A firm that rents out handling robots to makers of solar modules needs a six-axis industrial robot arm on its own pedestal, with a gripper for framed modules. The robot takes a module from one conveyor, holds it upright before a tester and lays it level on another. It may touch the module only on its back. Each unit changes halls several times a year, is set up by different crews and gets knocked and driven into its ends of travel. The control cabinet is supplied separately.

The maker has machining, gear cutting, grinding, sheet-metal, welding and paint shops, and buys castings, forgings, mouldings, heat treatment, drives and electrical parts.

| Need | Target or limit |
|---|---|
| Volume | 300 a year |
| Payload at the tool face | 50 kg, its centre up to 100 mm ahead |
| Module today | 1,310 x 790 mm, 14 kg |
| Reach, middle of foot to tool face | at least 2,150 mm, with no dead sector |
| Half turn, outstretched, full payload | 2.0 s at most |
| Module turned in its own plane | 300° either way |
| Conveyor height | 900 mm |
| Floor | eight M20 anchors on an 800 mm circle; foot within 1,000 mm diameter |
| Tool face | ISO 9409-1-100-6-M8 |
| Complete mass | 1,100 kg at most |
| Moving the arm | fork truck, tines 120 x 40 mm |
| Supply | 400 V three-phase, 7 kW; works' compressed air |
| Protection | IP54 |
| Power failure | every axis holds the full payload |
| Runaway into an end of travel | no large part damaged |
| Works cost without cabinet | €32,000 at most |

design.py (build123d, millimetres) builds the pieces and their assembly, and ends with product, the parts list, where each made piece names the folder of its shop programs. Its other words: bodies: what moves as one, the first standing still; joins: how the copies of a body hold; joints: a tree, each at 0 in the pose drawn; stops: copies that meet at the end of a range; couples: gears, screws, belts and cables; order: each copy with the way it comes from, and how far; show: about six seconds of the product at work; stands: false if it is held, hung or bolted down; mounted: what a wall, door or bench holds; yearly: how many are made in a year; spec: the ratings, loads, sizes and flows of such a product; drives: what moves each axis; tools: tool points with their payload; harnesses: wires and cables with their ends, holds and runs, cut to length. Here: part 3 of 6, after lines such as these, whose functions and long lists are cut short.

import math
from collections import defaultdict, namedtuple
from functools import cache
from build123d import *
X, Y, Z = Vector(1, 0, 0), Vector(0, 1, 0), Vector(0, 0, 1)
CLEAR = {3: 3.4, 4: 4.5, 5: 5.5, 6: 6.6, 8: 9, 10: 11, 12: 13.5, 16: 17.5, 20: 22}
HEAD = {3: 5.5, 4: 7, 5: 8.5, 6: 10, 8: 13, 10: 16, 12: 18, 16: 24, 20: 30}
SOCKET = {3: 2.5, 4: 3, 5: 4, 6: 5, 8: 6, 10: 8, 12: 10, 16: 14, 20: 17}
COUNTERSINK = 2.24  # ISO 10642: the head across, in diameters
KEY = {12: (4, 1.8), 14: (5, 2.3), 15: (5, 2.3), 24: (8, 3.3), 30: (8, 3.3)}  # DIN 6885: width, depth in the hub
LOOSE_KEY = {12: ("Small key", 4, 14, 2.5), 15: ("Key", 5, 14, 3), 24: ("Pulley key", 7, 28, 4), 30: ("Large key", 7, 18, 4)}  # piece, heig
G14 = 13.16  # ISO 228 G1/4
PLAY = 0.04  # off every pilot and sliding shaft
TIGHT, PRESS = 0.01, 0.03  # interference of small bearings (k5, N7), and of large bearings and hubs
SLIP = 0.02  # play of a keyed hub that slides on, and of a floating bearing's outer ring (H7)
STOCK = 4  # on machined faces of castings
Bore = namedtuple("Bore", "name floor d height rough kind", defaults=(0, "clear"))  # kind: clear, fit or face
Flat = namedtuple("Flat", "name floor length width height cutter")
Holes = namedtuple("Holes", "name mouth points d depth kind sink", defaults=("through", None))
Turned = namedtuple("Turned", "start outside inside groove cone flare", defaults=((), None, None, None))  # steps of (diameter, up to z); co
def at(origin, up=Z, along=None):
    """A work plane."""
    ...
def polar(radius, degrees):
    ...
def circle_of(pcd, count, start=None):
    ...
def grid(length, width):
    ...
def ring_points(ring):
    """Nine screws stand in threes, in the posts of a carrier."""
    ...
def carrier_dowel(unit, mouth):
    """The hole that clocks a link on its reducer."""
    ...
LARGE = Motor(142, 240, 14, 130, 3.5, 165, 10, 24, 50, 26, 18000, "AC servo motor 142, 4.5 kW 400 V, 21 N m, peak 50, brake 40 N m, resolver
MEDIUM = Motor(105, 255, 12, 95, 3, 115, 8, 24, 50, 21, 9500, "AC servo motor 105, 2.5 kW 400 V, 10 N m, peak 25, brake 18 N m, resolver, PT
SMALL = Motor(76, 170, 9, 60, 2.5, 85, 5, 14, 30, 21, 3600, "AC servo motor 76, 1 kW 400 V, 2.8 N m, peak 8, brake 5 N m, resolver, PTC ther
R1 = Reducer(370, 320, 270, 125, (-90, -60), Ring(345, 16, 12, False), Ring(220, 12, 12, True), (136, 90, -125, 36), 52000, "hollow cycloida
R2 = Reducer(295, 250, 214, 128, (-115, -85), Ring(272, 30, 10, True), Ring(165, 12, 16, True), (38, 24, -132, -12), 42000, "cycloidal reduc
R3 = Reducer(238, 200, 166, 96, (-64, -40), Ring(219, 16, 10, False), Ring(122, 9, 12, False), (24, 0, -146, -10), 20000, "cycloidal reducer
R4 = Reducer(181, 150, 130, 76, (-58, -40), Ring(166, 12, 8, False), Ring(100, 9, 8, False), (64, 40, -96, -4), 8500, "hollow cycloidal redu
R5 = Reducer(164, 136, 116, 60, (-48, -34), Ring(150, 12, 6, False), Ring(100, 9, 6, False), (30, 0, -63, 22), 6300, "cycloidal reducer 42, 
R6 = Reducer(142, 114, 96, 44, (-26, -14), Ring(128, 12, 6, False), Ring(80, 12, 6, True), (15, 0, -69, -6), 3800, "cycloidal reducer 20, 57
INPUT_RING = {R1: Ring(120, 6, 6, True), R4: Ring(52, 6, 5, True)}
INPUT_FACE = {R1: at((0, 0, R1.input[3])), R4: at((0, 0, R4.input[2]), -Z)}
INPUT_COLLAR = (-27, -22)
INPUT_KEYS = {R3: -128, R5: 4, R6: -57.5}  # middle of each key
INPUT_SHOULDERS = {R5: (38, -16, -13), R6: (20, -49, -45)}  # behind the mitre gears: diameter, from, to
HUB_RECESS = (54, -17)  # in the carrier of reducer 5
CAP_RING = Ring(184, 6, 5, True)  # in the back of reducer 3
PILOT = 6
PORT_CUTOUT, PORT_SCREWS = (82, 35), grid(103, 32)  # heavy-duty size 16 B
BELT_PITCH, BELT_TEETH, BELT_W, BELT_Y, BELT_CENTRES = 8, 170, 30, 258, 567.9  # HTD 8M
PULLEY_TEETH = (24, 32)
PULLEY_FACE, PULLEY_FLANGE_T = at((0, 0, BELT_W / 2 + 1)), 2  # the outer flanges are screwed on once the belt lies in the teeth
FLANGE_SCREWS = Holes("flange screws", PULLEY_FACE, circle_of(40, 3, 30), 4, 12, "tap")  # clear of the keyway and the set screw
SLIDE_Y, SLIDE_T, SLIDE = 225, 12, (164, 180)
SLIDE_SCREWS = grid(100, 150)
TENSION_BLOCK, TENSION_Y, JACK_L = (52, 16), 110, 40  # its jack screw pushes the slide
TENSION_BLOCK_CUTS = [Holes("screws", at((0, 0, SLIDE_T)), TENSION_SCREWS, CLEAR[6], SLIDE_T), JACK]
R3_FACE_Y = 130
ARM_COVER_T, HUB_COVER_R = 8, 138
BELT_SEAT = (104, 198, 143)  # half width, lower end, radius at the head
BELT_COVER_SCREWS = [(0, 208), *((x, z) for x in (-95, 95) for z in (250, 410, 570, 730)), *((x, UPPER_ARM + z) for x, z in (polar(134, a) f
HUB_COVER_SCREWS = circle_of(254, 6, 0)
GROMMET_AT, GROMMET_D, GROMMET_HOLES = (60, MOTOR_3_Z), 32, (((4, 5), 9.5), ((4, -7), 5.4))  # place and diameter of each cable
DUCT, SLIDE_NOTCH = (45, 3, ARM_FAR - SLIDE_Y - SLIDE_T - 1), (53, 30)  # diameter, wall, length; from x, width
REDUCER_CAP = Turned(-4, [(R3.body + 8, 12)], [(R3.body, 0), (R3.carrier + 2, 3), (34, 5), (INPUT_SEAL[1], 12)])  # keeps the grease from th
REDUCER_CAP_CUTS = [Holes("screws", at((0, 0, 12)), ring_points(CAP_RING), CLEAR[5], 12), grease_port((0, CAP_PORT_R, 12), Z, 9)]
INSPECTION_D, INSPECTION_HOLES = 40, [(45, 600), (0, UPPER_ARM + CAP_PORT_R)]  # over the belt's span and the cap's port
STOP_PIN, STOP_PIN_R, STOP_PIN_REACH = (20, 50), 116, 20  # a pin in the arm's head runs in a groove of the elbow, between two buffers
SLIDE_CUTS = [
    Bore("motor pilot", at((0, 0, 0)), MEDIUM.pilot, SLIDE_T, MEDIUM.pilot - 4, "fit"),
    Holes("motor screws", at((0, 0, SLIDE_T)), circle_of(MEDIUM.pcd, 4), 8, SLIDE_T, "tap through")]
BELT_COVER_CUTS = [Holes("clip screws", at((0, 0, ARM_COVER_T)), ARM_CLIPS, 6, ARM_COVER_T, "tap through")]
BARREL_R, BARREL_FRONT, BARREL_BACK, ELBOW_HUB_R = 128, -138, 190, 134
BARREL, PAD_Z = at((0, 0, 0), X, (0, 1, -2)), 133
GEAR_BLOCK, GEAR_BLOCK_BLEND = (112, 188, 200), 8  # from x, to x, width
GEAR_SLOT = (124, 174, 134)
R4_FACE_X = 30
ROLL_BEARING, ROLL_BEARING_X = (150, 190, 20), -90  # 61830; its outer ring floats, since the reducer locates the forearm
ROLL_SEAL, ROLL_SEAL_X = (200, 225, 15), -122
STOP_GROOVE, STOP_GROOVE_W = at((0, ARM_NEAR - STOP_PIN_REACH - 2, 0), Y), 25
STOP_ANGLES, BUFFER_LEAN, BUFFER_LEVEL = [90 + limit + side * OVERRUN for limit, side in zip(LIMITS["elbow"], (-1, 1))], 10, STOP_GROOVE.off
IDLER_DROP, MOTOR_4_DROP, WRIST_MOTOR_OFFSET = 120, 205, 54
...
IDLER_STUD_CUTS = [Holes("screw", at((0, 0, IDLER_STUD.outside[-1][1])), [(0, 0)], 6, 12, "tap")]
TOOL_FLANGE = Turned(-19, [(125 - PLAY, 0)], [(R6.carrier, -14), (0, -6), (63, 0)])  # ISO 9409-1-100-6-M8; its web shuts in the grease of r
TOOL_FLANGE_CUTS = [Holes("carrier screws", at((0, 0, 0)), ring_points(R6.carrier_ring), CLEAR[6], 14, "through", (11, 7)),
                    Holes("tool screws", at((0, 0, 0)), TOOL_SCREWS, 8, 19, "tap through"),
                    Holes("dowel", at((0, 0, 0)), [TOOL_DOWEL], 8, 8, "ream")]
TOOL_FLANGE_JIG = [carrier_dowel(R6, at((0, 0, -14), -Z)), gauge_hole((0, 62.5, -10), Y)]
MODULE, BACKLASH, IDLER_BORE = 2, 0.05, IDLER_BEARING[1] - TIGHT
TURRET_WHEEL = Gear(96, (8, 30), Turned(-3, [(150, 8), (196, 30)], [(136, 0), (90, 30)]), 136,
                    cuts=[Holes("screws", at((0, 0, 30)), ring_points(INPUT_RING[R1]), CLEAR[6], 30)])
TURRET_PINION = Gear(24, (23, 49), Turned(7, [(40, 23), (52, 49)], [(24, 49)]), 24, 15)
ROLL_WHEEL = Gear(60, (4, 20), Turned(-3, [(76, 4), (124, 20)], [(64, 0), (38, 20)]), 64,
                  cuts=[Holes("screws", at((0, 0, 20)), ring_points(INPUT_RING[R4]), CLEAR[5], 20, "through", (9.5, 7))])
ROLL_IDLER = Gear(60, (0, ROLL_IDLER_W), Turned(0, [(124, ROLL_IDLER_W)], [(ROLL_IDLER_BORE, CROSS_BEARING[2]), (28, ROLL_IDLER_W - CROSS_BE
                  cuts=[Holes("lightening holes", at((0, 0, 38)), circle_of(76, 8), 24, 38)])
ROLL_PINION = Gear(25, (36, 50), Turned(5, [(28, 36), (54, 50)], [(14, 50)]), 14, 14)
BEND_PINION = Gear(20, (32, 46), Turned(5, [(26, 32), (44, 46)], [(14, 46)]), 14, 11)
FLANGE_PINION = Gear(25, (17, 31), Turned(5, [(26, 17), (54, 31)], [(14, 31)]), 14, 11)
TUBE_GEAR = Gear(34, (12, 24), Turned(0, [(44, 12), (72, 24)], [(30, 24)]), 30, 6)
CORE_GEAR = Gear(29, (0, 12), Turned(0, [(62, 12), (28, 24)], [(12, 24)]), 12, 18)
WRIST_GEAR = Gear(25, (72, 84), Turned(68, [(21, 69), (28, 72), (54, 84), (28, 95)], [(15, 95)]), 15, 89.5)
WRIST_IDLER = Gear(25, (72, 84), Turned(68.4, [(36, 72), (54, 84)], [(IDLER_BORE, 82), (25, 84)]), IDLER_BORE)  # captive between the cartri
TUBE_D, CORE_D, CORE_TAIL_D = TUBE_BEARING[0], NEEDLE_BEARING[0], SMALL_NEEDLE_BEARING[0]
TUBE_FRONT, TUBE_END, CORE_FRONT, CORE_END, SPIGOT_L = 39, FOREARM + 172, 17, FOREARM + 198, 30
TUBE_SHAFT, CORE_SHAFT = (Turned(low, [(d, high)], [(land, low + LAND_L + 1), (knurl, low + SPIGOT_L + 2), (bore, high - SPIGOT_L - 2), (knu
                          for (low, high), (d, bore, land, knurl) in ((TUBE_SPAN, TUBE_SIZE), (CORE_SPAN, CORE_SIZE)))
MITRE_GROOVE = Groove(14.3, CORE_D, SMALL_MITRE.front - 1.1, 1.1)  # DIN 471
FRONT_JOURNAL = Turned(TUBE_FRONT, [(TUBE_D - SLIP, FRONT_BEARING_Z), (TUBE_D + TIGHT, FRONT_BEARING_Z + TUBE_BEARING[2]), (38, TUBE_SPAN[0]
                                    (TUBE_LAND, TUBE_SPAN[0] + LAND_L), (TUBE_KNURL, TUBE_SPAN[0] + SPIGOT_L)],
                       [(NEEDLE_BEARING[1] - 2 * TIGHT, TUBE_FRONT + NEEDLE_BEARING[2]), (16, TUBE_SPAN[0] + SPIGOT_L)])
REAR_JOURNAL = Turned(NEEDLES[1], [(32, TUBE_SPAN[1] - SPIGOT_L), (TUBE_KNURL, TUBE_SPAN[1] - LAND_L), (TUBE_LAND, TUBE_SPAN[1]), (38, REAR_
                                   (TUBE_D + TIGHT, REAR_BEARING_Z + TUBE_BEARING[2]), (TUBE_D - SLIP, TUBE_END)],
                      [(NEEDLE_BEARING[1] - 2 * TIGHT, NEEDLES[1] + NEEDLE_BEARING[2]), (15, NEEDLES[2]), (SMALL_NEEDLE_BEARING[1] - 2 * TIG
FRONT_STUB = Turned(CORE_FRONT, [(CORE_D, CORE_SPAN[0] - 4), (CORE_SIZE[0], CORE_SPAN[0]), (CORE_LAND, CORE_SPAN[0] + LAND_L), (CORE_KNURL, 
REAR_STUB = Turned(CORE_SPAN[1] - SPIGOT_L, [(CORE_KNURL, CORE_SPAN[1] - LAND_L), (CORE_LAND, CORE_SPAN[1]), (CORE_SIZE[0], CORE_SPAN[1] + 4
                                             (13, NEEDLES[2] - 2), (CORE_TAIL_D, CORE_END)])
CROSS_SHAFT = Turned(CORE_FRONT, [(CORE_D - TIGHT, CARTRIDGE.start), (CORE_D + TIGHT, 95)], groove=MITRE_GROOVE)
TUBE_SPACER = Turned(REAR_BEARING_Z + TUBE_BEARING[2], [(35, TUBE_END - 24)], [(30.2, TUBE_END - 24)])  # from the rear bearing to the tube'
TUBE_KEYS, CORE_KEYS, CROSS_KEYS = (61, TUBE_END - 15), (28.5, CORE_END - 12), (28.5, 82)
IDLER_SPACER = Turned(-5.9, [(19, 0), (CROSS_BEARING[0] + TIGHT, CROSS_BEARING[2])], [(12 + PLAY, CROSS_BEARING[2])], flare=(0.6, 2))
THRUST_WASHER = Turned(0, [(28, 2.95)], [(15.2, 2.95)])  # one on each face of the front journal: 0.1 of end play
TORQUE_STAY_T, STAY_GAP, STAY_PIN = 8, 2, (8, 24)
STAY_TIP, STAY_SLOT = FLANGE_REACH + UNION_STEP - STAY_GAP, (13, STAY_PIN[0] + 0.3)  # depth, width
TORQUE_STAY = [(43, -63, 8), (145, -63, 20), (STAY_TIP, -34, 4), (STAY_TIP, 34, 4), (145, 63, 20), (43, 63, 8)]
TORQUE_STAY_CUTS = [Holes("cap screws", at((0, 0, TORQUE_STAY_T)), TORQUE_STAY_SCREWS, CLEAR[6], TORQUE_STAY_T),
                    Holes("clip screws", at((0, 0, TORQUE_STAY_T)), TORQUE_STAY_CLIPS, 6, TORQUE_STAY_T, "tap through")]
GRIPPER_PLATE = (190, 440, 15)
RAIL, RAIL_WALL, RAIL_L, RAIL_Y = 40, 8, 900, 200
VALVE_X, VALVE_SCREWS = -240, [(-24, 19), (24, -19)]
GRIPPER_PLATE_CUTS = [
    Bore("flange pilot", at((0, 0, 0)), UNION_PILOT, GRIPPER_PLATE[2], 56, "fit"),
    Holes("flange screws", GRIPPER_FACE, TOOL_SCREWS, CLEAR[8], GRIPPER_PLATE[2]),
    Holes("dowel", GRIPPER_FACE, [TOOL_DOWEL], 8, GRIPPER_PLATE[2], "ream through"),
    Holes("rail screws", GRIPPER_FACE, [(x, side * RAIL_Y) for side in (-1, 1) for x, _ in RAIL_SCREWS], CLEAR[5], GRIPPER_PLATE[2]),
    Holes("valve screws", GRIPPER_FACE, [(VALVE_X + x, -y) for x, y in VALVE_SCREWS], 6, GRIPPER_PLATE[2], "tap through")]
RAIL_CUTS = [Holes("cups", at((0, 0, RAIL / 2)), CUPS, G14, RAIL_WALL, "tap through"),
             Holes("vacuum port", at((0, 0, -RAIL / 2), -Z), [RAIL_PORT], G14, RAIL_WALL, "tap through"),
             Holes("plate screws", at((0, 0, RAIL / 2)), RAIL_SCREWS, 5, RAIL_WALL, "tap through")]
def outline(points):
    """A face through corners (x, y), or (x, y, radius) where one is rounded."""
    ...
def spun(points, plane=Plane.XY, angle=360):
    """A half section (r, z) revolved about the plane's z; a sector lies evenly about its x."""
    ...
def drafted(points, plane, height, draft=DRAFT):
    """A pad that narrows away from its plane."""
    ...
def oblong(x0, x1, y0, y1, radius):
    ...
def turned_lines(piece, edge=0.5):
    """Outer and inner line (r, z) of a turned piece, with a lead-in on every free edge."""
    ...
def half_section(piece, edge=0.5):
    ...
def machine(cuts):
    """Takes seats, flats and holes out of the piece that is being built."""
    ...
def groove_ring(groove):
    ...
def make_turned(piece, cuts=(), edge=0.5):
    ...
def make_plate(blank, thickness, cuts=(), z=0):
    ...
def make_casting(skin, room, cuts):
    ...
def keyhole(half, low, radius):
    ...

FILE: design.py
def belt_cover_blank():
    with BuildSketch() as blank:
        add(keyhole(*BELT_SEAT))
        with Locations(*BELT_COVER_SCREWS):
            Circle(CLEAR[6] / 2 + 0.2, mode=Mode.SUBTRACT)
        with Locations(GROMMET_AT):
            Circle(GROMMET_D / 2, mode=Mode.SUBTRACT)
        with Locations(*INSPECTION_HOLES):
            Circle(INSPECTION_D / 2, mode=Mode.SUBTRACT)
    return blank.sketch


def make_belt_cover():
    return make_plate(belt_cover_blank(), ARM_COVER_T, BELT_COVER_CUTS)


def make_cable_duct():
    d, wall, length = DUCT
    return make_sleeve(d, d - 2 * wall, 0, length)


def hub_cover_blank():
    with BuildSketch() as blank:
        Circle(HUB_COVER_R)
        with Locations(*HUB_COVER_SCREWS):
            Circle(CLEAR[6] / 2 + 0.2, mode=Mode.SUBTRACT)
    return blank.sketch


def make_hub_cover():
    return make_plate(hub_cover_blank(), ARM_COVER_T)


def motor_slide_blank():
    with BuildSketch() as blank:
        RectangleRounded(*SLIDE, 12)
        Circle(MEDIUM.pilot / 2 - 1, mode=Mode.SUBTRACT)
        with Locations(*SLIDE_SCREWS):  # slots to tighten the belt
            SlotOverall(15, CLEAR[8], rotation=90, mode=Mode.SUBTRACT)
        with Locations((SLIDE[0] / 2, 0)):
            RectangleRounded(SLIDE[0] - 2 * SLIDE_NOTCH[0], SLIDE_NOTCH[1], 8, mode=Mode.SUBTRACT)
    return blank.sketch


def make_motor_slide():
    return make_plate(motor_slide_blank(), SLIDE_T, SLIDE_CUTS)


def make_tension_block():
    with BuildPart() as block:
        with Locations((0, TENSION_Y)):
            Box(*TENSION_BLOCK, SLIDE_T, align=UP)
        machine(TENSION_BLOCK_CUTS)
    return block.part


def make_reducer_cap():
    return make_turned(REDUCER_CAP, REDUCER_CAP_CUTS)


# ================================================================ elbow
@cache
def elbow_housing_skin():
    front, back, r = BARREL_FRONT - STOCK, BARREL_BACK + STOCK, BARREL_R
    hub = R3_FACE_Y + PILOT + STOCK
    with BuildPart() as skin:
        add(spun([(0, front), (r - 2, front), (r + 4, front + 10, 6), (r + 4, -112, 6), (r, -104, 8), (r, 166, 10), (r + 4, 178, 6), (r + 4, back + 20), (0, back + 20)], BARREL))
        add(drafted(oblong(GEAR_BLOCK[0] - 12, GEAR_BLOCK[1] + 2, -GEAR_BLOCK[2] / 2 - 2, GEAR_BLOCK[2] / 2 + 2, 8), at((0, 0, -60), -Z), PAD_Z + STOCK - 60))
        fillet(skin.edges(Select.NEW), GEAR_BLOCK_BLEND)
        split(bisect_by=BARREL.offset(back), keep=Keep.BOTTOM)
        add(spun([(0, 10), (104, 10), (112, 70, 120), (ELBOW_HUB_R, STOP_GROOVE.origin.Y, 20), (ELBOW_HUB_R, hub), (0, hub)], at((0, 0, 0), Y, -X)))
        for x in sorted({x for x, _ in BOX_SCREWS}):  # pads for the box
            x += BOX_SEAT.origin.X
            pad = oblong(x - 13, x + 13, BOX_SEAT.origin.Y - STOCK, -90, 5)
            add([drafted(pad, Plane.XY, 72), drafted(pad, Plane.XY, 6).mirror(Plane.XY)])
        add([spun([(0, STOCK), (11, STOCK), (14, -30), (0, -30)], clip) for clip in ELBOW_CLIPS])
    return skin.part


@cache
def elbow_housing_room():
    front, back, r = BARREL_FRONT - STOCK, BARREL_BACK + STOCK, BARREL_R - 14
    seat, mouth = R4_FACE_X - R4.seat[1], ROLL_SEAL[1] / 2 - STOCK
    with BuildPart() as room:
        add(spun([(0, ROLL_BEARING_X + 8), (r, ROLL_BEARING_X + 8, 8), (r, seat - 24, 8), (0, seat - 24)], at((0, 0, 0), X)))
        with Locations((0, 138, 0)):  # wall for the carrier of reducer 3
            Box(300, 100, 300, mode=Mode.SUBTRACT)
        add(spun([(0, front), (mouth, front), (mouth, ROLL_SEAL_X - STOCK), (91, ROLL_SEAL_X - STOCK), (89, seat - 24), (71, seat - 24), (71, seat + STOCK),
                  (106, seat + STOCK, 8), (106, back), (0, back)], at((0, 0, 0), X)))
        extrude(at((0, 0, -50), -Z) * outline(oblong(GEAR_SLOT[0] + 3, GEAR_SLOT[1] - 3, -65, 65, 4)), PAD_Z + STOCK - 50, dir=-Z)
        add(spun([(0, 112), (34, 112, 6), (36, R3_FACE_Y + PILOT + STOCK), (0, R3_FACE_Y + PILOT + STOCK)], at((0, 0, 0), Y)))
        first, last = STOP_ANGLES[0] - 5, STOP_ANGLES[1] + 5
        with BuildSketch(STOP_GROOVE):
            SlotArc(Edge.make_three_point_arc(*(polar(STOP_PIN_R, a) for a in (first, (first + last) / 2, last))), STOP_GROOVE_W)
        extrude(amount=R3_FACE_Y + PILOT + STOCK - STOP_GROOVE.origin.Y)
    return room.part


def make_elbow_housing():
    return make_casting(elbow_housing_skin(), elbow_housing_room(), ELBOW_CUTS + ELBOW_JIG)


@cache
def gear_case_skin():
    with BuildPart() as skin:
        for x0, x1, width, depth in GEAR_CASE_STEPS:
            step = drafted(oblong(x0, x1, -width / 2, width / 2, 7), at((0, 0, STOCK - PAD_Z), -Z), depth + STOCK)
            if GEAR_CASE_FLANGE < depth < GEAR_CASE_STEPS[-1][3]:
                step &= Solid.make_cylinder(PAD_Z + depth - 0.5, MOTOR_X, at((0, 0, 0), X))
            add(step.fillet(2 if depth == GEAR_CASE_FLANGE else 3, step.faces().sort_by(Axis.Z)[0].edges()))
    return skin.part


@cache
def gear_case_room():
    top = STOCK - PAD_Z
    front, back, half = *GEAR_SLOT[:2], GEAR_SLOT[2] / 2
    with BuildPart() as room:
        extrude(at((front, 0, 0), X) * outline([(half, top), (half, -186, 50), (-half, -186, 50), (-half, top)]), back - front + 4, dir=X)
        extrude(at((151, 0, 0), X) * outline([(32, -170), (32, -238, 24), (-32, -238, 24), (-32, -170)]), back + 4 - 151, dir=X)
    return room.part


def make_gear_case():
    return make_casting(gear_case_skin(), gear_case_room(), GEAR_CASE_CUTS + GEAR_CASE_JIG)


def eared_disc(radius):
    with BuildSketch() as disc:
        Circle(radius)
        with Locations((0, STAYS[0][1] + 20)):
            RectangleRounded(2 * STAYS[1][0] + 20, 60, 10)
    return disc.sketch


def motor_plate_blank():
    with BuildSketch() as blank:
        add(eared_disc(MOTOR_PLATE_R))
        with Locations((0, WRIST_MOTOR_OFFSET), (0, -WRIST_MOTOR_OFFSET)):
            Circle(SMALL.pilot / 2 - 1, mode=Mode.SUBTRACT)
    return blank.sketch


def make_motor_plate():
    return make_plate(motor_plate_blank(), MOTOR_PLATE_T, MOTOR_PLATE_CUTS)


def guard_holes():
    """Angle from the top and height of each vent."""
    first, pitch, count = GUARD_ROWS
    step = math.degrees(pitch / GUARD_R)
    spots = [((k - GUARD_COLUMNS // 2) * step, first + row * pitch) for k in range(GUARD_COLUMNS) for row in range(count)]
    return [(a, z) for a, z in spots if abs(math.radians(a)) * GUARD_R > GUARD_NOTCH[0] / 2 + 8 or z > GUARD_NOTCH[1] + 8]


def make_motor_guard():
    with BuildPart() as guard:
        add(spun([(GUARD_R - GUARD_T, 0), (GUARD_R, 0), (GUARD_R, GUARD_L), (GUARD_R - GUARD_T, GUARD_L)], angle=360 - 2 * GUARD_GAP))
        add(spun([(100, 0), (140, 0), (140, GUARD_NOTCH[1]), (100, GUARD_NOTCH[1])], angle=math.degrees(GUARD_NOTCH[0] / GUARD_R)), mode=Mode.SUBTRACT)
        with Locations(*(Rot(0, 0, angle) * Pos(GUARD_R, 0, z) for angle, z in guard_holes())):
            Box(6, GUARD_HOLE, GUARD_HOLE, mode=Mode.SUBTRACT)
    return guard.part


def guard_cap_blank():
    with BuildSketch() as blank:
        add(eared_disc(GUARD_R))
        with Locations(*STAYS):
            Circle(CLEAR[6] / 2, mode=Mode.SUBTRACT)
    return blank.sketch


def make_guard_cap():
    return make_plate(guard_cap_blank(), GUARD_CAP_T)


def make_guard_stay():
    return make_turned(STAY, STAY_CUTS)


def box_plate_blank():
    with BuildSketch() as blank:
        add(outline(BOX_PLATE))
        with Locations(*BOX_SCREWS):
            Circle(CLEAR[6] / 2, mode=Mode.SUBTRACT)
    return blank.sketch


def make_box_plate():
    return make_plate(box_plate_blank(), BOX_PLATE_T, BOX_PLATE_CUTS)


def make_tool_board():
    with BuildPart() as board:
        with BuildSketch():
            Rectangle(*BOARD[:2])
            with Locations(*BOARD_SCREWS):
                Circle(1.6, mode=Mode.SUBTRACT)
        extrude(amount=BOARD[2])
    return board.part


# ================================================================ forearm and wrist
@cache
def forearm_skin():
    end, (_, root) = FOREARM_L + STOCK, FOREARM_STEPS[-1]
    with BuildPart() as skin:
        collar = [(99, root - STOCK - 1), (DUST_COLLAR_R, root - STOCK + 1), (DUST_COLLAR_R, root + DUST_COLLAR_T, 2), (FOREARM_ROOT_R, root + DUST_COLLAR_T + 3, 6)]
        add(spun([(0, -5 - STOCK), (77, -5 - STOCK), (79, 132, 5), (99, 141), *collar, (FOREARM_TIP_R, end), (0, end)]))
    return skin.part


@cache
def forearm_room():
    end, mouth = FOREARM_L + STOCK, NOSE_FLANGE_D / 2 - 6
    with BuildPart() as room:
        add(spun([(0, -5 - STOCK), (24, -5 - STOCK), (24, 16), (32, ROOT_WALL), (63, ROOT_WALL, 8), (65, 150, 20), (FOREARM_ROOT_R - FOREARM_WALL, 186, 20),
                  (FOREARM_TIP_R - FOREARM_WALL, end - 44, 12), (mouth, end - 26, 4), (mouth, end), (0, end)]))
    return room.part


FOREARM_ROOT = Turned(-5, FOREARM_STEPS + [(2 * DUST_COLLAR_R + 4, 173)], [(R4.carrier, 0), (TUBE_BEARING[1] + SLIP, 25), (44, 173)])
FOREARM_SEATS = [Bore("wrist face", at((0, 0, FOREARM_L)), 200, STOCK + 1, 90, "face"), Bore("nose pilot", at((0, 0, FOREARM_L - 6)), NOSE_FLANGE_D, 6, 100, "fit")]


def make_forearm():
    outer, inner = (line[:-3] for line in turned_lines(FOREARM_ROOT))
    with BuildPart() as forearm:
        add(forearm_skin())
        add(forearm_room(), mode=Mode.SUBTRACT)
        add(spun([(outer[-1][0], -20), *outer[::-1], *inner, (inner[-1][0], -20)]), mode=Mode.SUBTRACT)  # journals and pilots
        machine(FOREARM_SEATS + FOREARM_CUTS + FOREARM_JIG)
    return forearm.part

@cache
def wrist_body_skin():
    back, seat, side = -WRIST_SEAM - STOCK, WRIST_FLANGE_T - WRIST_SEAM, R5_FACE_Y + 4 + STOCK
    with BuildPart() as skin:
        add(spun([(0, back), (FOREARM_TIP_R, back), (FOREARM_TIP_R, seat, 3), (68, seat, 6), (NECK_R, -120, 40), (NECK_R, 0), (0, 0)], at((0, 0, 0), X, Z)))
        add(spun([(0, -CARTRIDGE_Y - STOCK), (HUB_END_R, -CARTRIDGE_Y - STOCK), (HUB_END_R, -38), (WRIST_HUB_R, -30), (WRIST_HUB_R, 51), (63, 54, 3), (63, side), (0, side)], at((0, 0, 0), Y, -X)))
    return skin.part


@cache
def wrist_body_room():
    with BuildPart() as room:
        add(spun([(0, -WRIST_SEAM - STOCK), (WRIST_BORE_R, -WRIST_SEAM - STOCK), (WRIST_BORE_R, -26), (28, -16), (0, -16)], at((0, 0, 0), X, Z)))
        add(spun([(0, -CARTRIDGE_Y - STOCK), (24, -CARTRIDGE_Y - STOCK), (24, -35), (WRIST_BORE_R + 1, -35, 6), (WRIST_BORE_R + 1, 66), (0, 66)], at((0, 0, 0), Y, -X)))
    return room.part


def make_wrist_body():
    return make_casting(wrist_body_skin(), wrist_body_room(), WRIST_BODY_CUTS + WRIST_BODY_JIG)


def gear_train_outline(first, second):
    lean = math.degrees(math.acos((first - second) / GEAR_SPAN))
    (x0, y0), (x1, y1) = polar(first, lean), polar(second, lean)
    with BuildSketch() as shape:
        with BuildLine():
            ThreePointArc((x0, y0), (-first, 0), (x0, -y0))
            Line((x0, -y0), (GEAR_SPAN + x1, -y1))
            ThreePointArc((GEAR_SPAN + x1, -y1), (GEAR_SPAN + second, 0), (GEAR_SPAN + x1, y1))
            Line((GEAR_SPAN + x1, y1), (x0, y0))
        make_face()
    return shape.sketch


@cache
def tilt_housing_skin():
    nose, side = R6_AT.origin.X + R6.seat[0] + STOCK, R5_FACE_Y - R5.seat[1] + STOCK
    web = [(60, 67), (74, 62, 6), (98, 26), (150, 26), (150, 62, 10), (96, 90, 20), (60, 90)]
    with BuildPart() as skin:
        add(spun([(0, 96), (30, 96), (R6.flange / 2, 136, 10), (R6.flange / 2, nose), (0, nose)], at((0, 0, 0), X, Z)))
        add(spun([(0, -60), (CARTRIDGE_BOSS_R, -60), (CARTRIDGE_BOSS_R, -41, 4), (MITRE_DOME_R, -27, 6), (MITRE_DOME_R, 36, 14), (0, 36)], at((GEAR_SPAN, 0, 0), Y, -X)))
        extrude(WRIST_SIDE.offset(STOCK) * gear_train_outline(*WRIST_COVER_R), CHEEK_IN - CHEEK_OUT - STOCK)
        add(spun([(0, 66), (R5.flange / 2 + 1, 66, 4), (R5.flange / 2 + 1, side), (0, side)], at((0, 0, 0), Y)))
        half = drafted(web, Plane.XY, 28)
        add([half, half.mirror(Plane.XY)])
    return skin.part


@cache
def tilt_housing_room():
    nose, side = R6_AT.origin.X + R6.seat[0] + STOCK, R5_FACE_Y - R5.seat[1] + STOCK
    with BuildPart() as room:
        add(spun([(0, 108), (27, 108), (38, 130), (38, 144), (53, 144), (53, nose), (0, nose)], at((0, 0, 0), X, Z)))
        add(spun([(0, -70), (24, -70), (24, -35), (29, -35), (29, 29, 10), (0, 29)], at((GEAR_SPAN, 0, 0), Y, X)))
        extrude(WRIST_SIDE.offset(STOCK) * gear_train_outline(WRIST_COVER_R[0] - 12, WRIST_COVER_R[1] - 11.5), -30 - STOCK)
        add(spun([(0, 66), (R5.body / 2 - STOCK, 66), (R5.body / 2 - STOCK, side), (0, side)], at((0, 0, 0), Y)))
    return room.part


def make_tilt_housing():
    return make_casting(tilt_housing_skin(), tilt_housing_room(), TILT_HOUSING_CUTS + TILT_HOUSING_JIG)


def make_bearing_nose():
    return make_turned(NOSE)


def make_cartridge():
    return make_turned(CARTRIDGE, CARTRIDGE_CUTS)


def make_wrist_cap():
    return make_turned(WRIST_CAP, WRIST_CAP_CUTS)


def make_wrist_cover():
    return make_plate(gear_train_outline(*WRIST_COVER_R), WRIST_COVER_T, WRIST_COVER_CUTS)


def make_idler_stud():
    return make_turned(IDLER_STUD, IDLER_STUD_CUTS)


def make_tool_flange():
    return make_turned(TOOL_FLANGE, TOOL_FLANGE_CUTS + TOOL_FLANGE_JIG)


def make_idler_spacer():
    return make_turned(IDLER_SPACER, edge=0.3)


def make_seal_sleeve():
    return make_turned(SEAL_SLEEVE)


def make_tube_spacer():
    return make_turned(TUBE_SPACER, edge=0.2)


def make_thrust_washer():
    return make_turned(THRUST_WASHER)


# ================================================================ gears and shafts
def half_tooth(radius, pitch_radius, teeth):
    """Half the angle, in degrees, that a 20 degree involute tooth fills at a radius."""
    involute = lambda a: math.tan(a) - a
    base = pitch_radius * math.cos(math.radians(20))
    return math.degrees(math.pi / 2 / teeth - BACKLASH / 2 / pitch_radius + involute(math.radians(20)) - involute(math.acos(min(base / radius, 1))))


def tooth_gaps(teeth):
    """All that the hob takes from the rim; a tooth stands on +x."""
    r = MODULE * teeth / 2
    root, tip = r - 1.25 * MODULE, r + MODULE + 0.2
    foot = max(r * math.cos(math.radians(20)), root + 0.4)
    flank = lambda k, side: [polar(radius, 360 * k / teeth + side * half_tooth(radius, r, teeth)) for radius in (root, foot, (foot + tip) / 2, tip)]
    edges = []
    for k in range(teeth):
        up, down = flank(k, -1), flank(k, 1)[::-1]
        edges += [Edge.make_line(*up[:2]), Edge.make_three_point_arc(*up[1:]), Edge.make_line(up[3], down[0]),
                  Edge.make_three_point_arc(*down[:3]), Edge.make_line(*down[2:]), Edge.make_line(down[3], flank(k + 1, -1)[0])]
    return Face(Wire.make_circle(tip + 2), [Wire(edges)])


def keyway(bore):
    width, depth = KEY[bore]
    return outline([(0, -width / 2), (bore / 2 + depth, -width / 2), (bore / 2 + depth, width / 2), (0, width / 2)])


def set_screw_hole(gear):
    hub = next(d for d, z in gear.blank.outside if z > gear.set_screw) / 2
    return Holes("set screw", at((-hub, 0, gear.set_screw), -X), [(0, 0)], 5, hub - gear.bore / 2 + 1, "tap through")


def make_gear(gear):
    with BuildPart() as wheel:
        revolve(half_section(gear.blank))
        extrude(Pos(0, 0, gear.face[0]) * tooth_gaps(gear.teeth), gear.face[1] - gear.face[0], dir=Z, mode=Mode.SUBTRACT)
        if gear.set_screw:
            extrude(keyway(gear.bore), 100, both=True, mode=Mode.SUBTRACT)
            machine([set_screw_hole(gear)])
        machine(gear.cuts)
    return wheel.part


def make_turret_wheel():
    return make_gear(TURRET_WHEEL)


def make_turret_pinion():
    return make_gear(TURRET_PINION)


def make_roll_wheel():
    return make_gear(ROLL_WHEEL)


def make_roll_idler():
    return make_gear(ROLL_IDLER)


def make_roll_pinion():
    return make_gear(ROLL_PINION)


def make_bend_pinion():
    return make_gear(BEND_PINION)


def make_flange_pinion():
    return make_gear(FLANGE_PINION)


def make_tube_gear():
    return make_gear(TUBE_GEAR)


def make_core_gear():
    return make_gear(CORE_GEAR)


def make_wrist_gear():
    return make_gear(WRIST_GEAR)


def make_wrist_idler():
    return make_gear(WRIST_IDLER)


def key_seats(diameter, places):
    width, (_, _, length, depth) = KEY[diameter][0], LOOSE_KEY[diameter]
    return [Flat("key seat", at((diameter / 2 - depth, 0, z), X, Z), length, width, depth, round(0.75 * width)) for z in places]


def make_tube_shaft():
    return make_turned(TUBE_SHAFT, edge=0.3)


def make_front_journal():
    return make_turned(FRONT_JOURNAL, key_seats(TUBE_D, TUBE_KEYS[:1]))


def make_rear_journal():
    return make_turned(REAR_JOURNAL, key_seats(TUBE_D, TUBE_KEYS[1:]))


def make_core_shaft():
    return make_turned(CORE_SHAFT, edge=0.3)


def make_front_stub():
    return make_turned(FRONT_STUB, key_seats(CORE_D, CORE_KEYS[:1]))


def make_rear_stub():
    return make_turned(REAR_STUB, key_seats(CORE_TAIL_D, CORE_KEYS[1:]))


def make_cross_shaft():
    return make_turned(CROSS_SHAFT, key_seats(CORE_D, CROSS_KEYS))


# ================================================================ gripper
def torque_stay_blank():
    with BuildSketch() as blank:
        add(outline(TORQUE_STAY))
        with Locations((STAY_TIP, 0)):
            SlotOverall(2 * STAY_SLOT[0], STAY_SLOT[1], mode=Mode.SUBTRACT)
    return blank.sketch


def make_torque_stay():
    return make_plate(torque_stay_blank(), TORQUE_STAY_T, TORQUE_STAY_CUTS)


def gripper_plate_blank():
    x, y, ear = GRIPPER_PLATE[0] / 2, GRIPPER_PLATE[1] / 2, VALVE_X - 36
    with BuildSketch() as blank:
        add(outline([(x, -y, 10), (x, y, 10), (-x, y, 10), (-x, 32, 20), (ear, 32, 10), (ear, -32, 10), (-x, -32, 20), (-x, -y, 10)]))
        Circle(30, mode=Mode.SUBTRACT)
        with Locations((0, 125), (0, -125)):
            RectangleRounded(120, 80, 20, mode=Mode.SUBTRACT)
    return blank.sketch


def make_gripper_plate():
    return make_plate(gripper_plate_blank(), GRIPPER_PLATE[2], GRIPPER_PLATE_CUTS)


def make_gripper_rail():
    with BuildPart() as rail:
        with BuildSketch(Plane.YZ):
            Rectangle(RAIL, RAIL)
            Rectangle(RAIL - 2 * RAIL_WALL, RAIL - 2 * RAIL_WALL, mode=Mode.SUBTRACT)  # carries the vacuum to the cups
        extrude(amount=RAIL_L / 2, both=True)
        machine(RAIL_CUTS)
    return rail.part


# ================================================================ bought parts
UP = (Align.CENTER, Align.CENTER, Align.MIN)
DOWN = (Align.CENTER, Align.CENTER, Align.MAX)


def make_sleeve(outside, inside, low, high):
    with BuildPart() as sleeve:
        add(spun([(inside / 2, low), (outside / 2, low), (outside / 2, high), (inside / 2, high)]))
    return sleeve.part


def make_cap_screw(size, length):
    r, head = size / 2, HEAD[size] / 2
    with BuildPart() as screw:
        add(spun([(0, -length), (r - 0.4, -length), (r, 0.4 - length), (r, 0), (head, 0), (head, 0.9 * size), (head - 0.1 * size, size), (0, size)]))
        with BuildSketch(Plane.XY.offset(size)):
            RegularPolygon(SOCKET[size] / 2, 6, major_radius=False)
        extrude(amount=-0.55 * size, mode=Mode.SUBTRACT)
    return screw.part


def make_button_screw(size, length):
    r, head, high = size / 2, 0.875 * size, 0.55 * size
    with BuildPart() as screw:
        add(spun([(0, -length), (r, -length), (r, 0), (head, 0), (head, 0.5), (0.6 * head, high, 3), (0, high)]))
        with BuildSketch(Plane.XY.offset(high)):
            RegularPolygon(size / 3, 6, major_radius=False)
        extrude(amount=-0.6 * high, mode=Mode.SUBTRACT)
    return screw.part


def make_countersunk_screw(size, length):
    r, head = size / 2, COUNTERSINK * size / 2
    with BuildPart() as screw:
        add(spun([(0, -length), (r - 0.4, -length), (r, 0.4 - length), (r, r - head), (head, 0), (0, 0)]))
        with BuildSketch():
            RegularPolygon(5 * size / 16, 6, major_radius=False)
        extrude(amount=-0.45 * size, mode=Mode.SUBTRACT)
    return screw.part


def make_set_screw():
    with BuildPart() as screw:
        Cylinder(2.5, 5, align=DOWN)
        with BuildSketch():
            RegularPolygon(1.25, 6, major_radius=False)
        extrude(amount=-2.3, mode=Mode.SUBTRACT)
    return screw.part


def make_pin(diameter, length, oversize=0):
    return make_turned(Turned(0, [(diameter + oversize, length)]))


def make_diamond_pin(d, length):
    """Its round half, p6, is pressed in. Its head bears on two lands and is relieved both ways along x, where it takes up 0.1 of error."""
    land, waist = 0.1 * d, 0.35 * d  # half widths
    with BuildPart() as pin:
        revolve(half_section(Turned(0, [(d + 2 * TIGHT, length / 2), (d - PLAY, length)])))
        with BuildSketch(Plane.XY.offset(length / 2)):
            Circle(d)
            add(outline([(land, -d / 2), (waist, 0), (land, d / 2), (-land, d / 2), (-waist, 0), (-land, -d / 2)]), mode=Mode.SUBTRACT)
        extrude(amount=length / 2, mode=Mode.SUBTRACT)
    return pin.part


def make_idler_pin():
    with BuildPart() as pin:
        add(make_pin(12, 80, TIGHT))
        machine([Holes("pulling thread", at((0, 0, 80)), [(0, 0)], 6, 12, "tap")])
        with Locations((0, 6.8, 0)):  # vent flat
            Box(12, 2, 80, align=UP, mode=Mode.SUBTRACT)
    return pin.part


def make_key(diameter):
    _, height, length, _ = LOOSE_KEY[diameter]
    with BuildPart() as key:
        with BuildSketch():
            SlotOverall(length, KEY[diameter][0])
        extrude(amount=height)
    return key.part


def make_circlip(groove, band, thickness):
    """band: from the groove's floor, outward on a shaft and inward in a bore."""
    r = groove.d / 2
    lugs = [polar(r + 0.9 * band, side * math.degrees(1.3 * abs(band) / (r + band))) for side in (-1, 1)]
    with BuildPart() as circlip:
        with BuildSketch():
            Circle(max(r, r + band))
            Circle(min(r, r + band), mode=Mode.SUBTRACT)
            Rectangle(2 * r, abs(band), align=(Align.MIN, Align.CENTER), mode=Mode.SUBTRACT)
            with Locations(*lugs):
                Circle(0.65 * abs(band))
                Circle(0.3 * abs(band), mode=Mode.SUBTRACT)
        extrude(amount=thickness)
    return circlip.part


def make_shim(outside, bore, thickness):
    return make_sleeve(outside, bore + 0.1, 0, thickness)


def make_grease_plug():
    with BuildPart() as plug:
        Cylinder(G14 / 2, 10, align=DOWN)
        with BuildSketch():
            RegularPolygon(3.5, 6, major_radius=False)
        extrude(amount=-5, mode=Mode.SUBTRACT)
    return plug.part


def race(size):
    return size[0] + 0.32 * (size[1] - size[0])


def ball_track(size, play=0):
    if size not in (ROLL_BEARING, TUBE_BEARING):
        return []
    r, middle, ball = race(size) / 2, size[2] / 2, 0.2 * size[2]
    return [(r + play, middle - ball - play / 10), (r + ball + play, middle - ball - play / 10), (r + ball + play, middle + ball + play / 10), (r + play, middle + ball + play / 10)]


def make_inner_ring(size):
    with BuildPart() as ring:
        add(spun([(size[0] / 2, 0), (race(size) / 2, 0), *ball_track(size), (race(size) / 2, size[2]), (size[0] / 2, size[2])]))
    return ring.part


def make_outer_ring(size):
    """With its two seals, which lie a little below the faces."""
    play, rim, outside, width = 0.25, (size[1] - 0.24 * (size[1] - size[0])) / 2, size[1] / 2, size[2]
    seal = race(size) / 2 + play
    with BuildPart() as ring:
        add(spun([(seal, 0.2), (rim, 0.2), (rim, 0), (outside, 0), (outside, width), (rim, width), (rim, width - 0.2), (seal, width - 0.2), *ball_track(size, play)[::-1]]))
    return ring.part


def make_needle_bearing(bore, outside, width):
    return make_sleeve(outside, bore + PLAY, 0, width)


def make_lip_seal(bore, outside, width):
    r, big = bore / 2, outside / 2
    with BuildPart() as seal:
        add(spun([(r + 1.5, 0), (big, 0), (big, width), (big - 2, width), (big - 2, 2), (r + 3.5, 2), (r + 2.5, width - 1), (r, width - 2), (r, width - 4)]))
    return seal.part


def make_hex_fitting(thread, length, flats, height, nose=0, nose_d=0, bore=0):
    """Plugs, glands and hose fittings: the thread points down from the face that seats."""
    with BuildPart() as fitting:
        with BuildSketch():
            RegularPolygon(flats / 2, 6, major_radius=False)
            Circle(0.56 * flats, mode=Mode.INTERSECT)
        extrude(amount=height)
        if length:
            Cylinder(thread / 2, length, align=DOWN)
        if nose:
            add(spun([(0, height), (nose_d / 2, height), (nose_d / 2, height + nose, min(2, nose / 2)), (0, height + nose)]))
        if bore:
            Cylinder(bore / 2, 200, mode=Mode.SUBTRACT)
    return fitting.part


def make_blind_plug(thread, head):
    with BuildPart() as plug:
        add(spun([(0, -8), (thread / 2, -8), (thread / 2, 0), (head / 2, 0), (head / 2, 4, 1.5), (0, 4)]))
    return plug.part


def make_grommet(diameter, holes=()):
    r, t = diameter / 2, ARM_COVER_T
    with BuildPart() as grommet:
        add(spun([(0, -2), (r + 3, -2), (r + 3, 0), (r, 0), (r, t), (r + 3, t), (r + 3, t + 2), (0, t + 2)]))
        for point, d in holes:
            with Locations(point):
                Cylinder(d / 2, 4 * t, mode=Mode.SUBTRACT)
    return grommet.part


def clip_centre(bore):
    return Vector(0, bore / 2 + 12, bore / 2 + 2)


def make_p_clip(bore):
    centre = clip_centre(bore)
    with BuildPart() as clip:
        with BuildSketch(Plane.YZ):
            with Locations((centre.Y, centre.Z)):
                Circle(bore / 2 + 2)
            add(outline([(-7, 0), (centre.Y + 1, 0), (centre.Y + 1, 3), (-7, 3)]))
            with Locations((centre.Y, centre.Z)):
                Circle(bore / 2, mode=Mode.SUBTRACT)
        extrude(amount=7.5, both=True)
        Cylinder(CLEAR[6] / 2, 8, mode=Mode.SUBTRACT)
    return clip.part


# ---------------------------------------------------------------- servo motors: the flange face is z = 0, the shaft points up
def motor_section(motor):
    with BuildSketch() as section:
        Rectangle(motor.side, 2 * motor.side)
        for side in (-1, 1):  # two sides are crowned
            with Locations((0, side * 2 * motor.side)):
                Circle(2.5 * motor.side - 0.2, mode=Mode.INTERSECT)
        with Locations(*grid(motor.side, motor.side)):
            RectangleRounded(0.33 * motor.side + 2, 0.33 * motor.side + 2, 0.06 * motor.side, mode=Mode.SUBTRACT)
    return section.sketch


def socket_mouths(motor):
    """Power, then resolver."""
    return [Vector((motor.side + motor.socket) / 2 + 1, side * (motor.socket / 2 + 2), 40 - motor.length) for side in (1, -1)]


def cover_screws(motor):
    size = 4 if motor is LARGE else 3
    return Holes("cover screws", at((0, 0, -motor.length), -Z), grid(0.53 * motor.side, 0.84 * motor.side), size, size + 10, "through", (HEAD[size] + 0.6, size))


def make_motor_screw(motor):
    return make_cap_screw(cover_screws(motor).d, 10)


def make_motor_case(motor):
    with BuildPart() as case:
        extrude(motor_section(motor), -motor.length)
        chamfer(case.faces().sort_by(Axis.Z)[0].edges(), 2)
        with BuildSketch(Plane.XY.offset(-0.84 * motor.length)):  # seam of the resolver's cover
            Rectangle(2 * motor.side, 2 * motor.side)
            add(motor_section(motor._replace(side=motor.side - 2)), mode=Mode.SUBTRACT)
        extrude(amount=1, mode=Mode.SUBTRACT)
        machine([cover_screws(motor)])
        with BuildSketch():
            RectangleRounded(motor.side, motor.side, 0.06 * motor.side)
            with Locations(*circle_of(motor.pcd, 4)):
                Circle(CLEAR[motor.screw] / 2, mode=Mode.SUBTRACT)
        extrude(amount=-motor.flange)
        Cylinder((motor.pilot - PLAY) / 2, motor.spigot, align=UP)
        shaft, room, z = motor.shaft / 2 + 0.05, 0.4 * motor.side, -motor.length
        add(spun([(0, 5), (shaft, 5), (shaft, 0.08 * z), (room, 0.08 * z), (room, 0.78 * z), (shaft, 0.78 * z), (shaft, 0.84 * z), (room, 0.84 * z), (room, 0.97 * z), (0, 0.97 * z)]), mode=Mode.SUBTRACT)
    return case.part


def make_motor_stator(motor):
    return make_sleeve(0.8 * motor.side, 0.46 * motor.side + 1, -0.6 * motor.length, -0.11 * motor.length)


def make_motor_brake(motor):
    return make_sleeve(0.72 * motor.side, motor.shaft + 1, -0.78 * motor.length, -0.67 * motor.length)


def make_motor_resolver(motor):
    return make_sleeve(52 if motor.shaft > 20 else 37, motor.shaft + 1, -0.94 * motor.length, -0.84 * motor.length)


def make_motor_rotor(motor):
    r, z, (width, high) = motor.shaft / 2, -motor.length, KEY[motor.shaft]
    magnets, disc = 0.23 * motor.side, 0.33 * motor.side
    with BuildPart() as rotor:
        add(spun([(0, motor.stub), (r - 0.6, motor.stub), (r, motor.stub - 0.6), (r, 0.13 * z), (magnets, 0.13 * z), (magnets, 0.58 * z), (r, 0.58 * z),
                  (r, 0.64 * z), (disc, 0.64 * z), (disc, 0.67 * z + 0.3), (r, 0.67 * z + 0.3), (r, 0.95 * z), (0, 0.95 * z)]))
        with BuildSketch(at((0, 0, 0.58 * motor.stub), X, Z)):
            SlotOverall(0.7 * motor.stub, width)
        extrude(amount=r + high - 0.3)
    return rotor.part


def make_motor_socket(motor):
    with BuildPart() as socket:
        add(spun([(0, -32), (motor.socket / 2, -32, 7), (motor.socket / 2, 0), (motor.socket / 2 - 2, 0), (motor.socket / 2 - 2, -3), (0, -3)]))
        with Locations(at((-2, 0, -16), -X)):
            Cylinder(motor.socket / 2 - 2, motor.socket / 2 - 1, align=UP)
    return socket.part


# ---------------------------------------------------------------- cycloidal reducers
MAIN_REDUCERS = (R1, R2, R3)
MAIN_BEARINGS = {R1: 11, R2: 11, R3: 11, R5: 6}  # radial section of the angular pair; that of reducer 5 carries one cheek of the hand, the tilt bearing the other


def through_screw(unit):
    """Length and grip of the screws that pass through a carrier, and 2.5 diameters into cast aluminium."""
    size = unit.carrier_ring.screw
    length = 10 * int((unit.length + 1.2 * size) / 10)
    return length, length - round(2.5 * size)


def main_bearing_places(unit):
    return [Pos(0, 0, -max(0.2 * unit.length, 14)), Pos(0, 0, -0.8 * unit.length)]


def crank_places(unit):
    return circle_of((unit.carrier + unit.input[0]) / 2, 3)


def crank_d(unit):
    return round((unit.carrier - unit.input[0]) / 6)


def carrier_posts(unit, room=0):
    r, half = unit.carrier_ring.pcd / 2, unit.carrier_ring.screw + room
    return [spun(oblong(r - half, r + half, -0.9 * unit.length, -0.1 * unit.length, 1), at((0, 0, 0), Z, (*polar(1, a), 0)), 58 + 2 * room) for a in (0, 120, 240)]


def make_reducer_case(unit):
    ring, z = unit.case_ring, -unit.length
    with BuildPart() as case:
        revolve(half_section(Turned(z, [(unit.body - PLAY, unit.seat[0]), (unit.flange, unit.seat[1]), (unit.body - PLAY, -8)], [(unit.carrier + 0.8, -8)])))
        if unit in MAIN_BEARINGS:
            with Locations(*main_bearing_places(unit)):
                Cylinder(unit.carrier / 2 + MAIN_BEARINGS[unit], 0.16 * unit.length, mode=Mode.SUBTRACT)
        if unit is R5:  # spider for the input's bearing
            with BuildSketch(Plane.XY.offset(z - 3)):
                Circle(unit.body / 2 - 1)
                with PolarLocations(0, 3, 60):
                    add(outline([(*polar(24, -40), 2), (*polar(unit.carrier / 2 + 4, -53), 2), *(polar(unit.carrier / 2 + 4, a) for a in (-26, 0, 26)),
                                 (*polar(unit.carrier / 2 + 4, 53), 2), (*polar(24, 40), 2)]), mode=Mode.SUBTRACT)
                Circle(unit.input[0] / 2 + 0.05, mode=Mode.SUBTRACT)
            extrude(amount=2.5)
            add(spun(oblong(unit.carrier / 2 + 4.5, unit.body / 2 - 1.5, z - 2, z + 2, 0.2)))
        machine([Holes("screws", at((0, 0, unit.seat[1])), ring_points(ring), ring.screw if ring.tapped else CLEAR[ring.screw], unit.seat[1] - unit.seat[0])])
        if unit is R3:
            machine([Holes("cap screws", at((0, 0, z), -Z), ring_points(CAP_RING), CAP_RING.screw, 10)])
    return case.part


def make_reducer_bearing(unit):
    return make_sleeve(unit.carrier + 2 * MAIN_BEARINGS[unit], unit.carrier + 0.1, -0.08 * unit.length, 0.08 * unit.length)


def make_reducer_carrier(unit):
    ring, d = unit.carrier_ring, unit.input[0]
    with BuildPart() as carrier:
        recess, floor = HUB_RECESS if unit is R5 else (d + 12, -2)
        bore = [(d + 0.1, INPUT_COLLAR[0] - 0.1), (d + 6.5, INPUT_COLLAR[1] + 0.1), (d + 0.1, floor), (recess, 0)]
        revolve(half_section(Turned(-unit.length, [(unit.carrier - PLAY, 0)], bore)))
        if unit in MAIN_REDUCERS:
            with Locations((0, 0, -unit.length / 2)):
                Cylinder(unit.carrier, 0.4 * unit.length, mode=Mode.SUBTRACT)
                with Locations(*crank_places(unit)):
                    Cylinder(crank_d(unit) / 2, 0.56 * unit.length, mode=Mode.SUBTRACT)
            add(carrier_posts(unit))
            machine([Holes("grease ways", at((0, 0, 0)), circle_of(d + 18, 3, 0), 8, unit.length)])
        machine([carrier_dowel(unit, at((0, 0, 0)))])
        if ring.tapped:
            machine([Holes("threads", at((0, 0, 0)), ring_points(ring), ring.screw, 1.7 * ring.screw)])
        else:
            machine([Holes("screws", at((0, 0, -unit.length), -Z), ring_points(ring), CLEAR[ring.screw], unit.length, "through", (HEAD[ring.screw] + 1, unit.length - through_screw(unit)[1]))])
    return carrier.part


def make_reducer_disc(unit):
    with BuildPart() as disc:
        Cylinder(unit.carrier / 2 - 1, 0.2 * unit.length - 1)
        Cylinder(unit.input[0] / 2 + 3, unit.length, mode=Mode.SUBTRACT)
        with Locations(*crank_places(unit)):
            Cylinder(0.8 * crank_d(unit), unit.length, mode=Mode.SUBTRACT)
        with Locations((0, 0, unit.length / 2)):
            add(carrier_posts(unit, 3), mode=Mode.SUBTRACT)
    return disc.part


def make_reducer_crank(unit):
    with BuildPart() as crank:
        Cylinder(crank_d(unit) / 2, 0.56 * unit.length)
        with Locations((0, 0, -0.1 * unit.length), (0, 0, 0.1 * unit.length)):
            Cylinder(0.8 * crank_d(unit), 0.2 * unit.length - 1)
    return crank.part


def make_reducer_input(unit):
    d, bore, low, high = unit.input
    with BuildPart() as shaft:
        revolve(half_section(Turned(low, [(d, INPUT_COLLAR[0]), (d + 6, INPUT_COLLAR[1]), (d, high)], [(bore + SLIP * (unit is R2), high)] if bore else ())))
        if unit in INPUT_RING:
            machine([Holes("threads", INPUT_FACE[unit], ring_points(INPUT_RING[unit]), INPUT_RING[unit].screw, 13)])
        elif unit is R2:  # the motor's keyed shaft slides in, and is free to grow
            extrude(Pos(0, 0, low) * keyway(bore), 45, dir=Z, mode=Mode.SUBTRACT)
        else:
            machine(key_seats(d, [INPUT_KEYS[unit]]))
        if unit in INPUT_SHOULDERS:
            shoulder, *span = INPUT_SHOULDERS[unit]
            add(make_sleeve(shoulder, d - 2, *span))
        if unit is R6:
            add(Pos(0, 0, low - CORE_FRONT) * groove_ring(MITRE_GROOVE), mode=Mode.SUBTRACT)
    return shaft.part


# ---------------------------------------------------------------- mitre gears, pulleys and belt
def mitre_gap(gear):
    """Corners of one tooth gap on the back cone; every flank runs from there to the apex at the origin."""
    cone, virtual = gear.module * gear.teeth / math.sqrt(2), gear.teeth * math.sqrt(2)
    pitch_line, side = Vector(1, 0, 1).normalized(), []
    for height in (-1.25, -0.8, -0.3, 0.2, 0.7, 1.2):
        turn = (180 / virtual - half_tooth(cone + height * gear.module, cone, virtual)) * math.sqrt(2)
        z, r = polar(1, 45 + math.degrees(math.atan(height * gear.module / cone)))
        ray = Vector(*polar(r, turn), z)
        side.append(ray * (cone / ray.dot(pitch_line)))
    return side + [Vector(p.X, -p.Y, p.Z) for p in side[::-1]]


def hub_thread(radius, bore, height):
    return Holes("set screw", at((-radius, 0, height), -X), [(0, 0)], 5, radius - bore / 2 + 1)


def make_mitre_gear(gear):
    cone, m = gear.module * gear.teeth / math.sqrt(2), gear.module
    toe = 1 - gear.face / cone
    on_cone = lambda share, height: (share * (cone + height) / math.sqrt(2), share * (cone - height) / math.sqrt(2))
    heel, bore = on_cone(1, -2 * m), gear.bore / 2
    gap = Solid.make_loft([Wire.make_polygon([p * share for p in mitre_gap(gear)]) for share in (0.6, 1.1)], True)
    with BuildPart() as wheel:
        add(spun([(bore, gear.front), (toe * cone * math.sqrt(2) - gear.front, gear.front), on_cone(toe, m), on_cone(1, m), heel, (gear.hub / 2, heel[1]),
                  (gear.hub / 2, gear.end), (bore, gear.end)]))
        add([gap.rotate(Axis.Z, (k + 0.5) * 360 / gear.teeth) for k in range(gear.teeth)], mode=Mode.SUBTRACT)
        extrude(keyway(gear.bore), 100, both=True, mode=Mode.SUBTRACT)
        if gear.set_screw:
            machine([hub_thread(gear.hub / 2, gear.bore, gear.set_screw)])
    return wheel.part

BELT_LAND, BELT_BACK, BELT_TOOTH = 0.69, 1.55, 3.2
PULLEY_R = [teeth * BELT_PITCH / (2 * math.pi) for teeth in PULLEY_TEETH]
PULLEY_TIP_R, FLANGE_RISE = [r - BELT_LAND - 0.05 for r in PULLEY_R], 4
BELT_LEAN = math.asin((PULLEY_R[0] - PULLEY_R[1]) / BELT_CENTRES)


def on_belt(s, height):
    """The point s along the belt from the top of the motor's pulley, so far outside the pitch line."""
    (r1, r2), a = PULLEY_R, BELT_LEAN
    run, wrap = BELT_CENTRES * math.cos(a), r2 * (math.pi - 2 * a)
    if s < run:
        return (r1 + height) * math.sin(a) + s * math.cos(a), (r1 + height) * math.cos(a) - s * math.sin(a)
    if s < run + wrap:
        x, y = polar(r2 + height, math.degrees(math.pi / 2 - a - (s - run) / r2))
        return BELT_CENTRES + x, y
    s -= run + wrap
    if s < run:
        return BELT_CENTRES + (r2 + height) * math.sin(a) - s * math.cos(a), -(r2 + height) * math.cos(a) - s * math.sin(a)
    return polar(r1 + height, math.degrees(a - math.pi / 2 - (s - run) / r1))


def make_belt():
    tooth = [(-2.7, 0), (-1.4, BELT_TOOTH), (1.4, BELT_TOOTH), (2.7, 0)]
    r1, r2 = (r + BELT_BACK for r in PULLEY_R)
    (x1, y1), (x2, y2) = on_belt(0, BELT_BACK), on_belt(BELT_CENTRES * math.cos(BELT_LEAN), BELT_BACK)
    inside = Wire.make_polygon([on_belt((k + 0.5) * BELT_PITCH + u, -BELT_LAND - depth) for k in range(BELT_TEETH) for u, depth in tooth])
    with BuildLine() as back:
        Line((x1, y1), (x2, y2))
        ThreePointArc((x2, y2), (BELT_CENTRES + r2, 0), (x2, -y2))
        Line((x2, -y2), (x1, -y1))
        ThreePointArc((x1, -y1), (-r1, 0), (x1, y1))
    with BuildPart() as belt:
        extrude(Pos(0, 0, -BELT_W / 2) * Face(back.wire(), [inside]), BELT_W, dir=Z, clean=False)
    return belt.part


def pulley_flange_blank(k):
    with BuildSketch() as blank:
        Circle(PULLEY_TIP_R[k] + FLANGE_RISE)
        Circle(MEDIUM.shaft / 2 + 0.15, mode=Mode.SUBTRACT)
        with Locations(*FLANGE_SCREWS.points):
            Circle(CLEAR[FLANGE_SCREWS.d] / 2, mode=Mode.SUBTRACT)
    return blank.sketch


def make_motor_pulley_flange():
    return make_plate(pulley_flange_blank(0), PULLEY_FLANGE_T)


def make_reducer_pulley_flange():
    return make_plate(pulley_flange_blank(1), PULLEY_FLANGE_T)


def make_pulley(k):
    r = PULLEY_TIP_R[k]
    groove = [(-3.1, 0), (-1.8, BELT_TOOTH + 0.3), (1.8, BELT_TOOTH + 0.3), (3.1, 0)]
    with BuildPart() as pulley:
        extrude(outline([polar(r - depth, 360 * n / PULLEY_TEETH[k] + math.degrees(u / PULLEY_R[k])) for n in range(PULLEY_TEETH[k]) for u, depth in groove]), PULLEY_FACE.origin.Z, both=True)
        with Locations(-PULLEY_FACE.origin):
            Cylinder(r + FLANGE_RISE, PULLEY_FLANGE_T, align=DOWN)
        Cylinder(12, 100, mode=Mode.SUBTRACT)
        extrude(keyway(24), 50, both=True, mode=Mode.SUBTRACT)
        machine([hub_thread(PULLEY_R[k], 24, 0), FLANGE_SCREWS])
    return pulley.part


# ---------------------------------------------------------------- connectors, box, pump and gripper parts
def port_flange():
    with BuildPart() as flange:
        with BuildSketch():
            RectangleRounded(116, 45, 4)
            with Locations(*PORT_SCREWS):
                Circle(CLEAR[4] / 2, mode=Mode.SUBTRACT)
        extrude(amount=4)
    return flange.part


def screw_heads(face, points, d):
    """Slotted pan heads on the bought unit that is being built."""
    add([face.location * Pos(x, y) * spun([(0, 0), (d / 2, 0), (d / 2, d / 3, d / 4), (0, d / 3)]) for x, y in points])
    add([face.location * Pos(x, y, d / 6) * Solid.extrude(outline(grid(d, d / 6)), Z * d / 6) for x, y in points], mode=Mode.SUBTRACT)


def make_port_cover():
    with BuildPart() as cover:
        add(port_flange())
        extrude(at((0, 0, 3)) * outline(oblong(-22, 44, -16, 16, 3)), 1, dir=Z, mode=Mode.SUBTRACT)  # sunk field
        extrude(at((0, 0, 4)) * outline(oblong(-46, -28, -17, 17, 1)), 1, dir=Z)  # tag plate
        screw_heads(at((38, 0, 3)), [(0, -10), (0, 10)], 5)
        screw_heads(at((-40, 0, 5)), [(0, -10), (0, 10)], 5)
    return cover.part
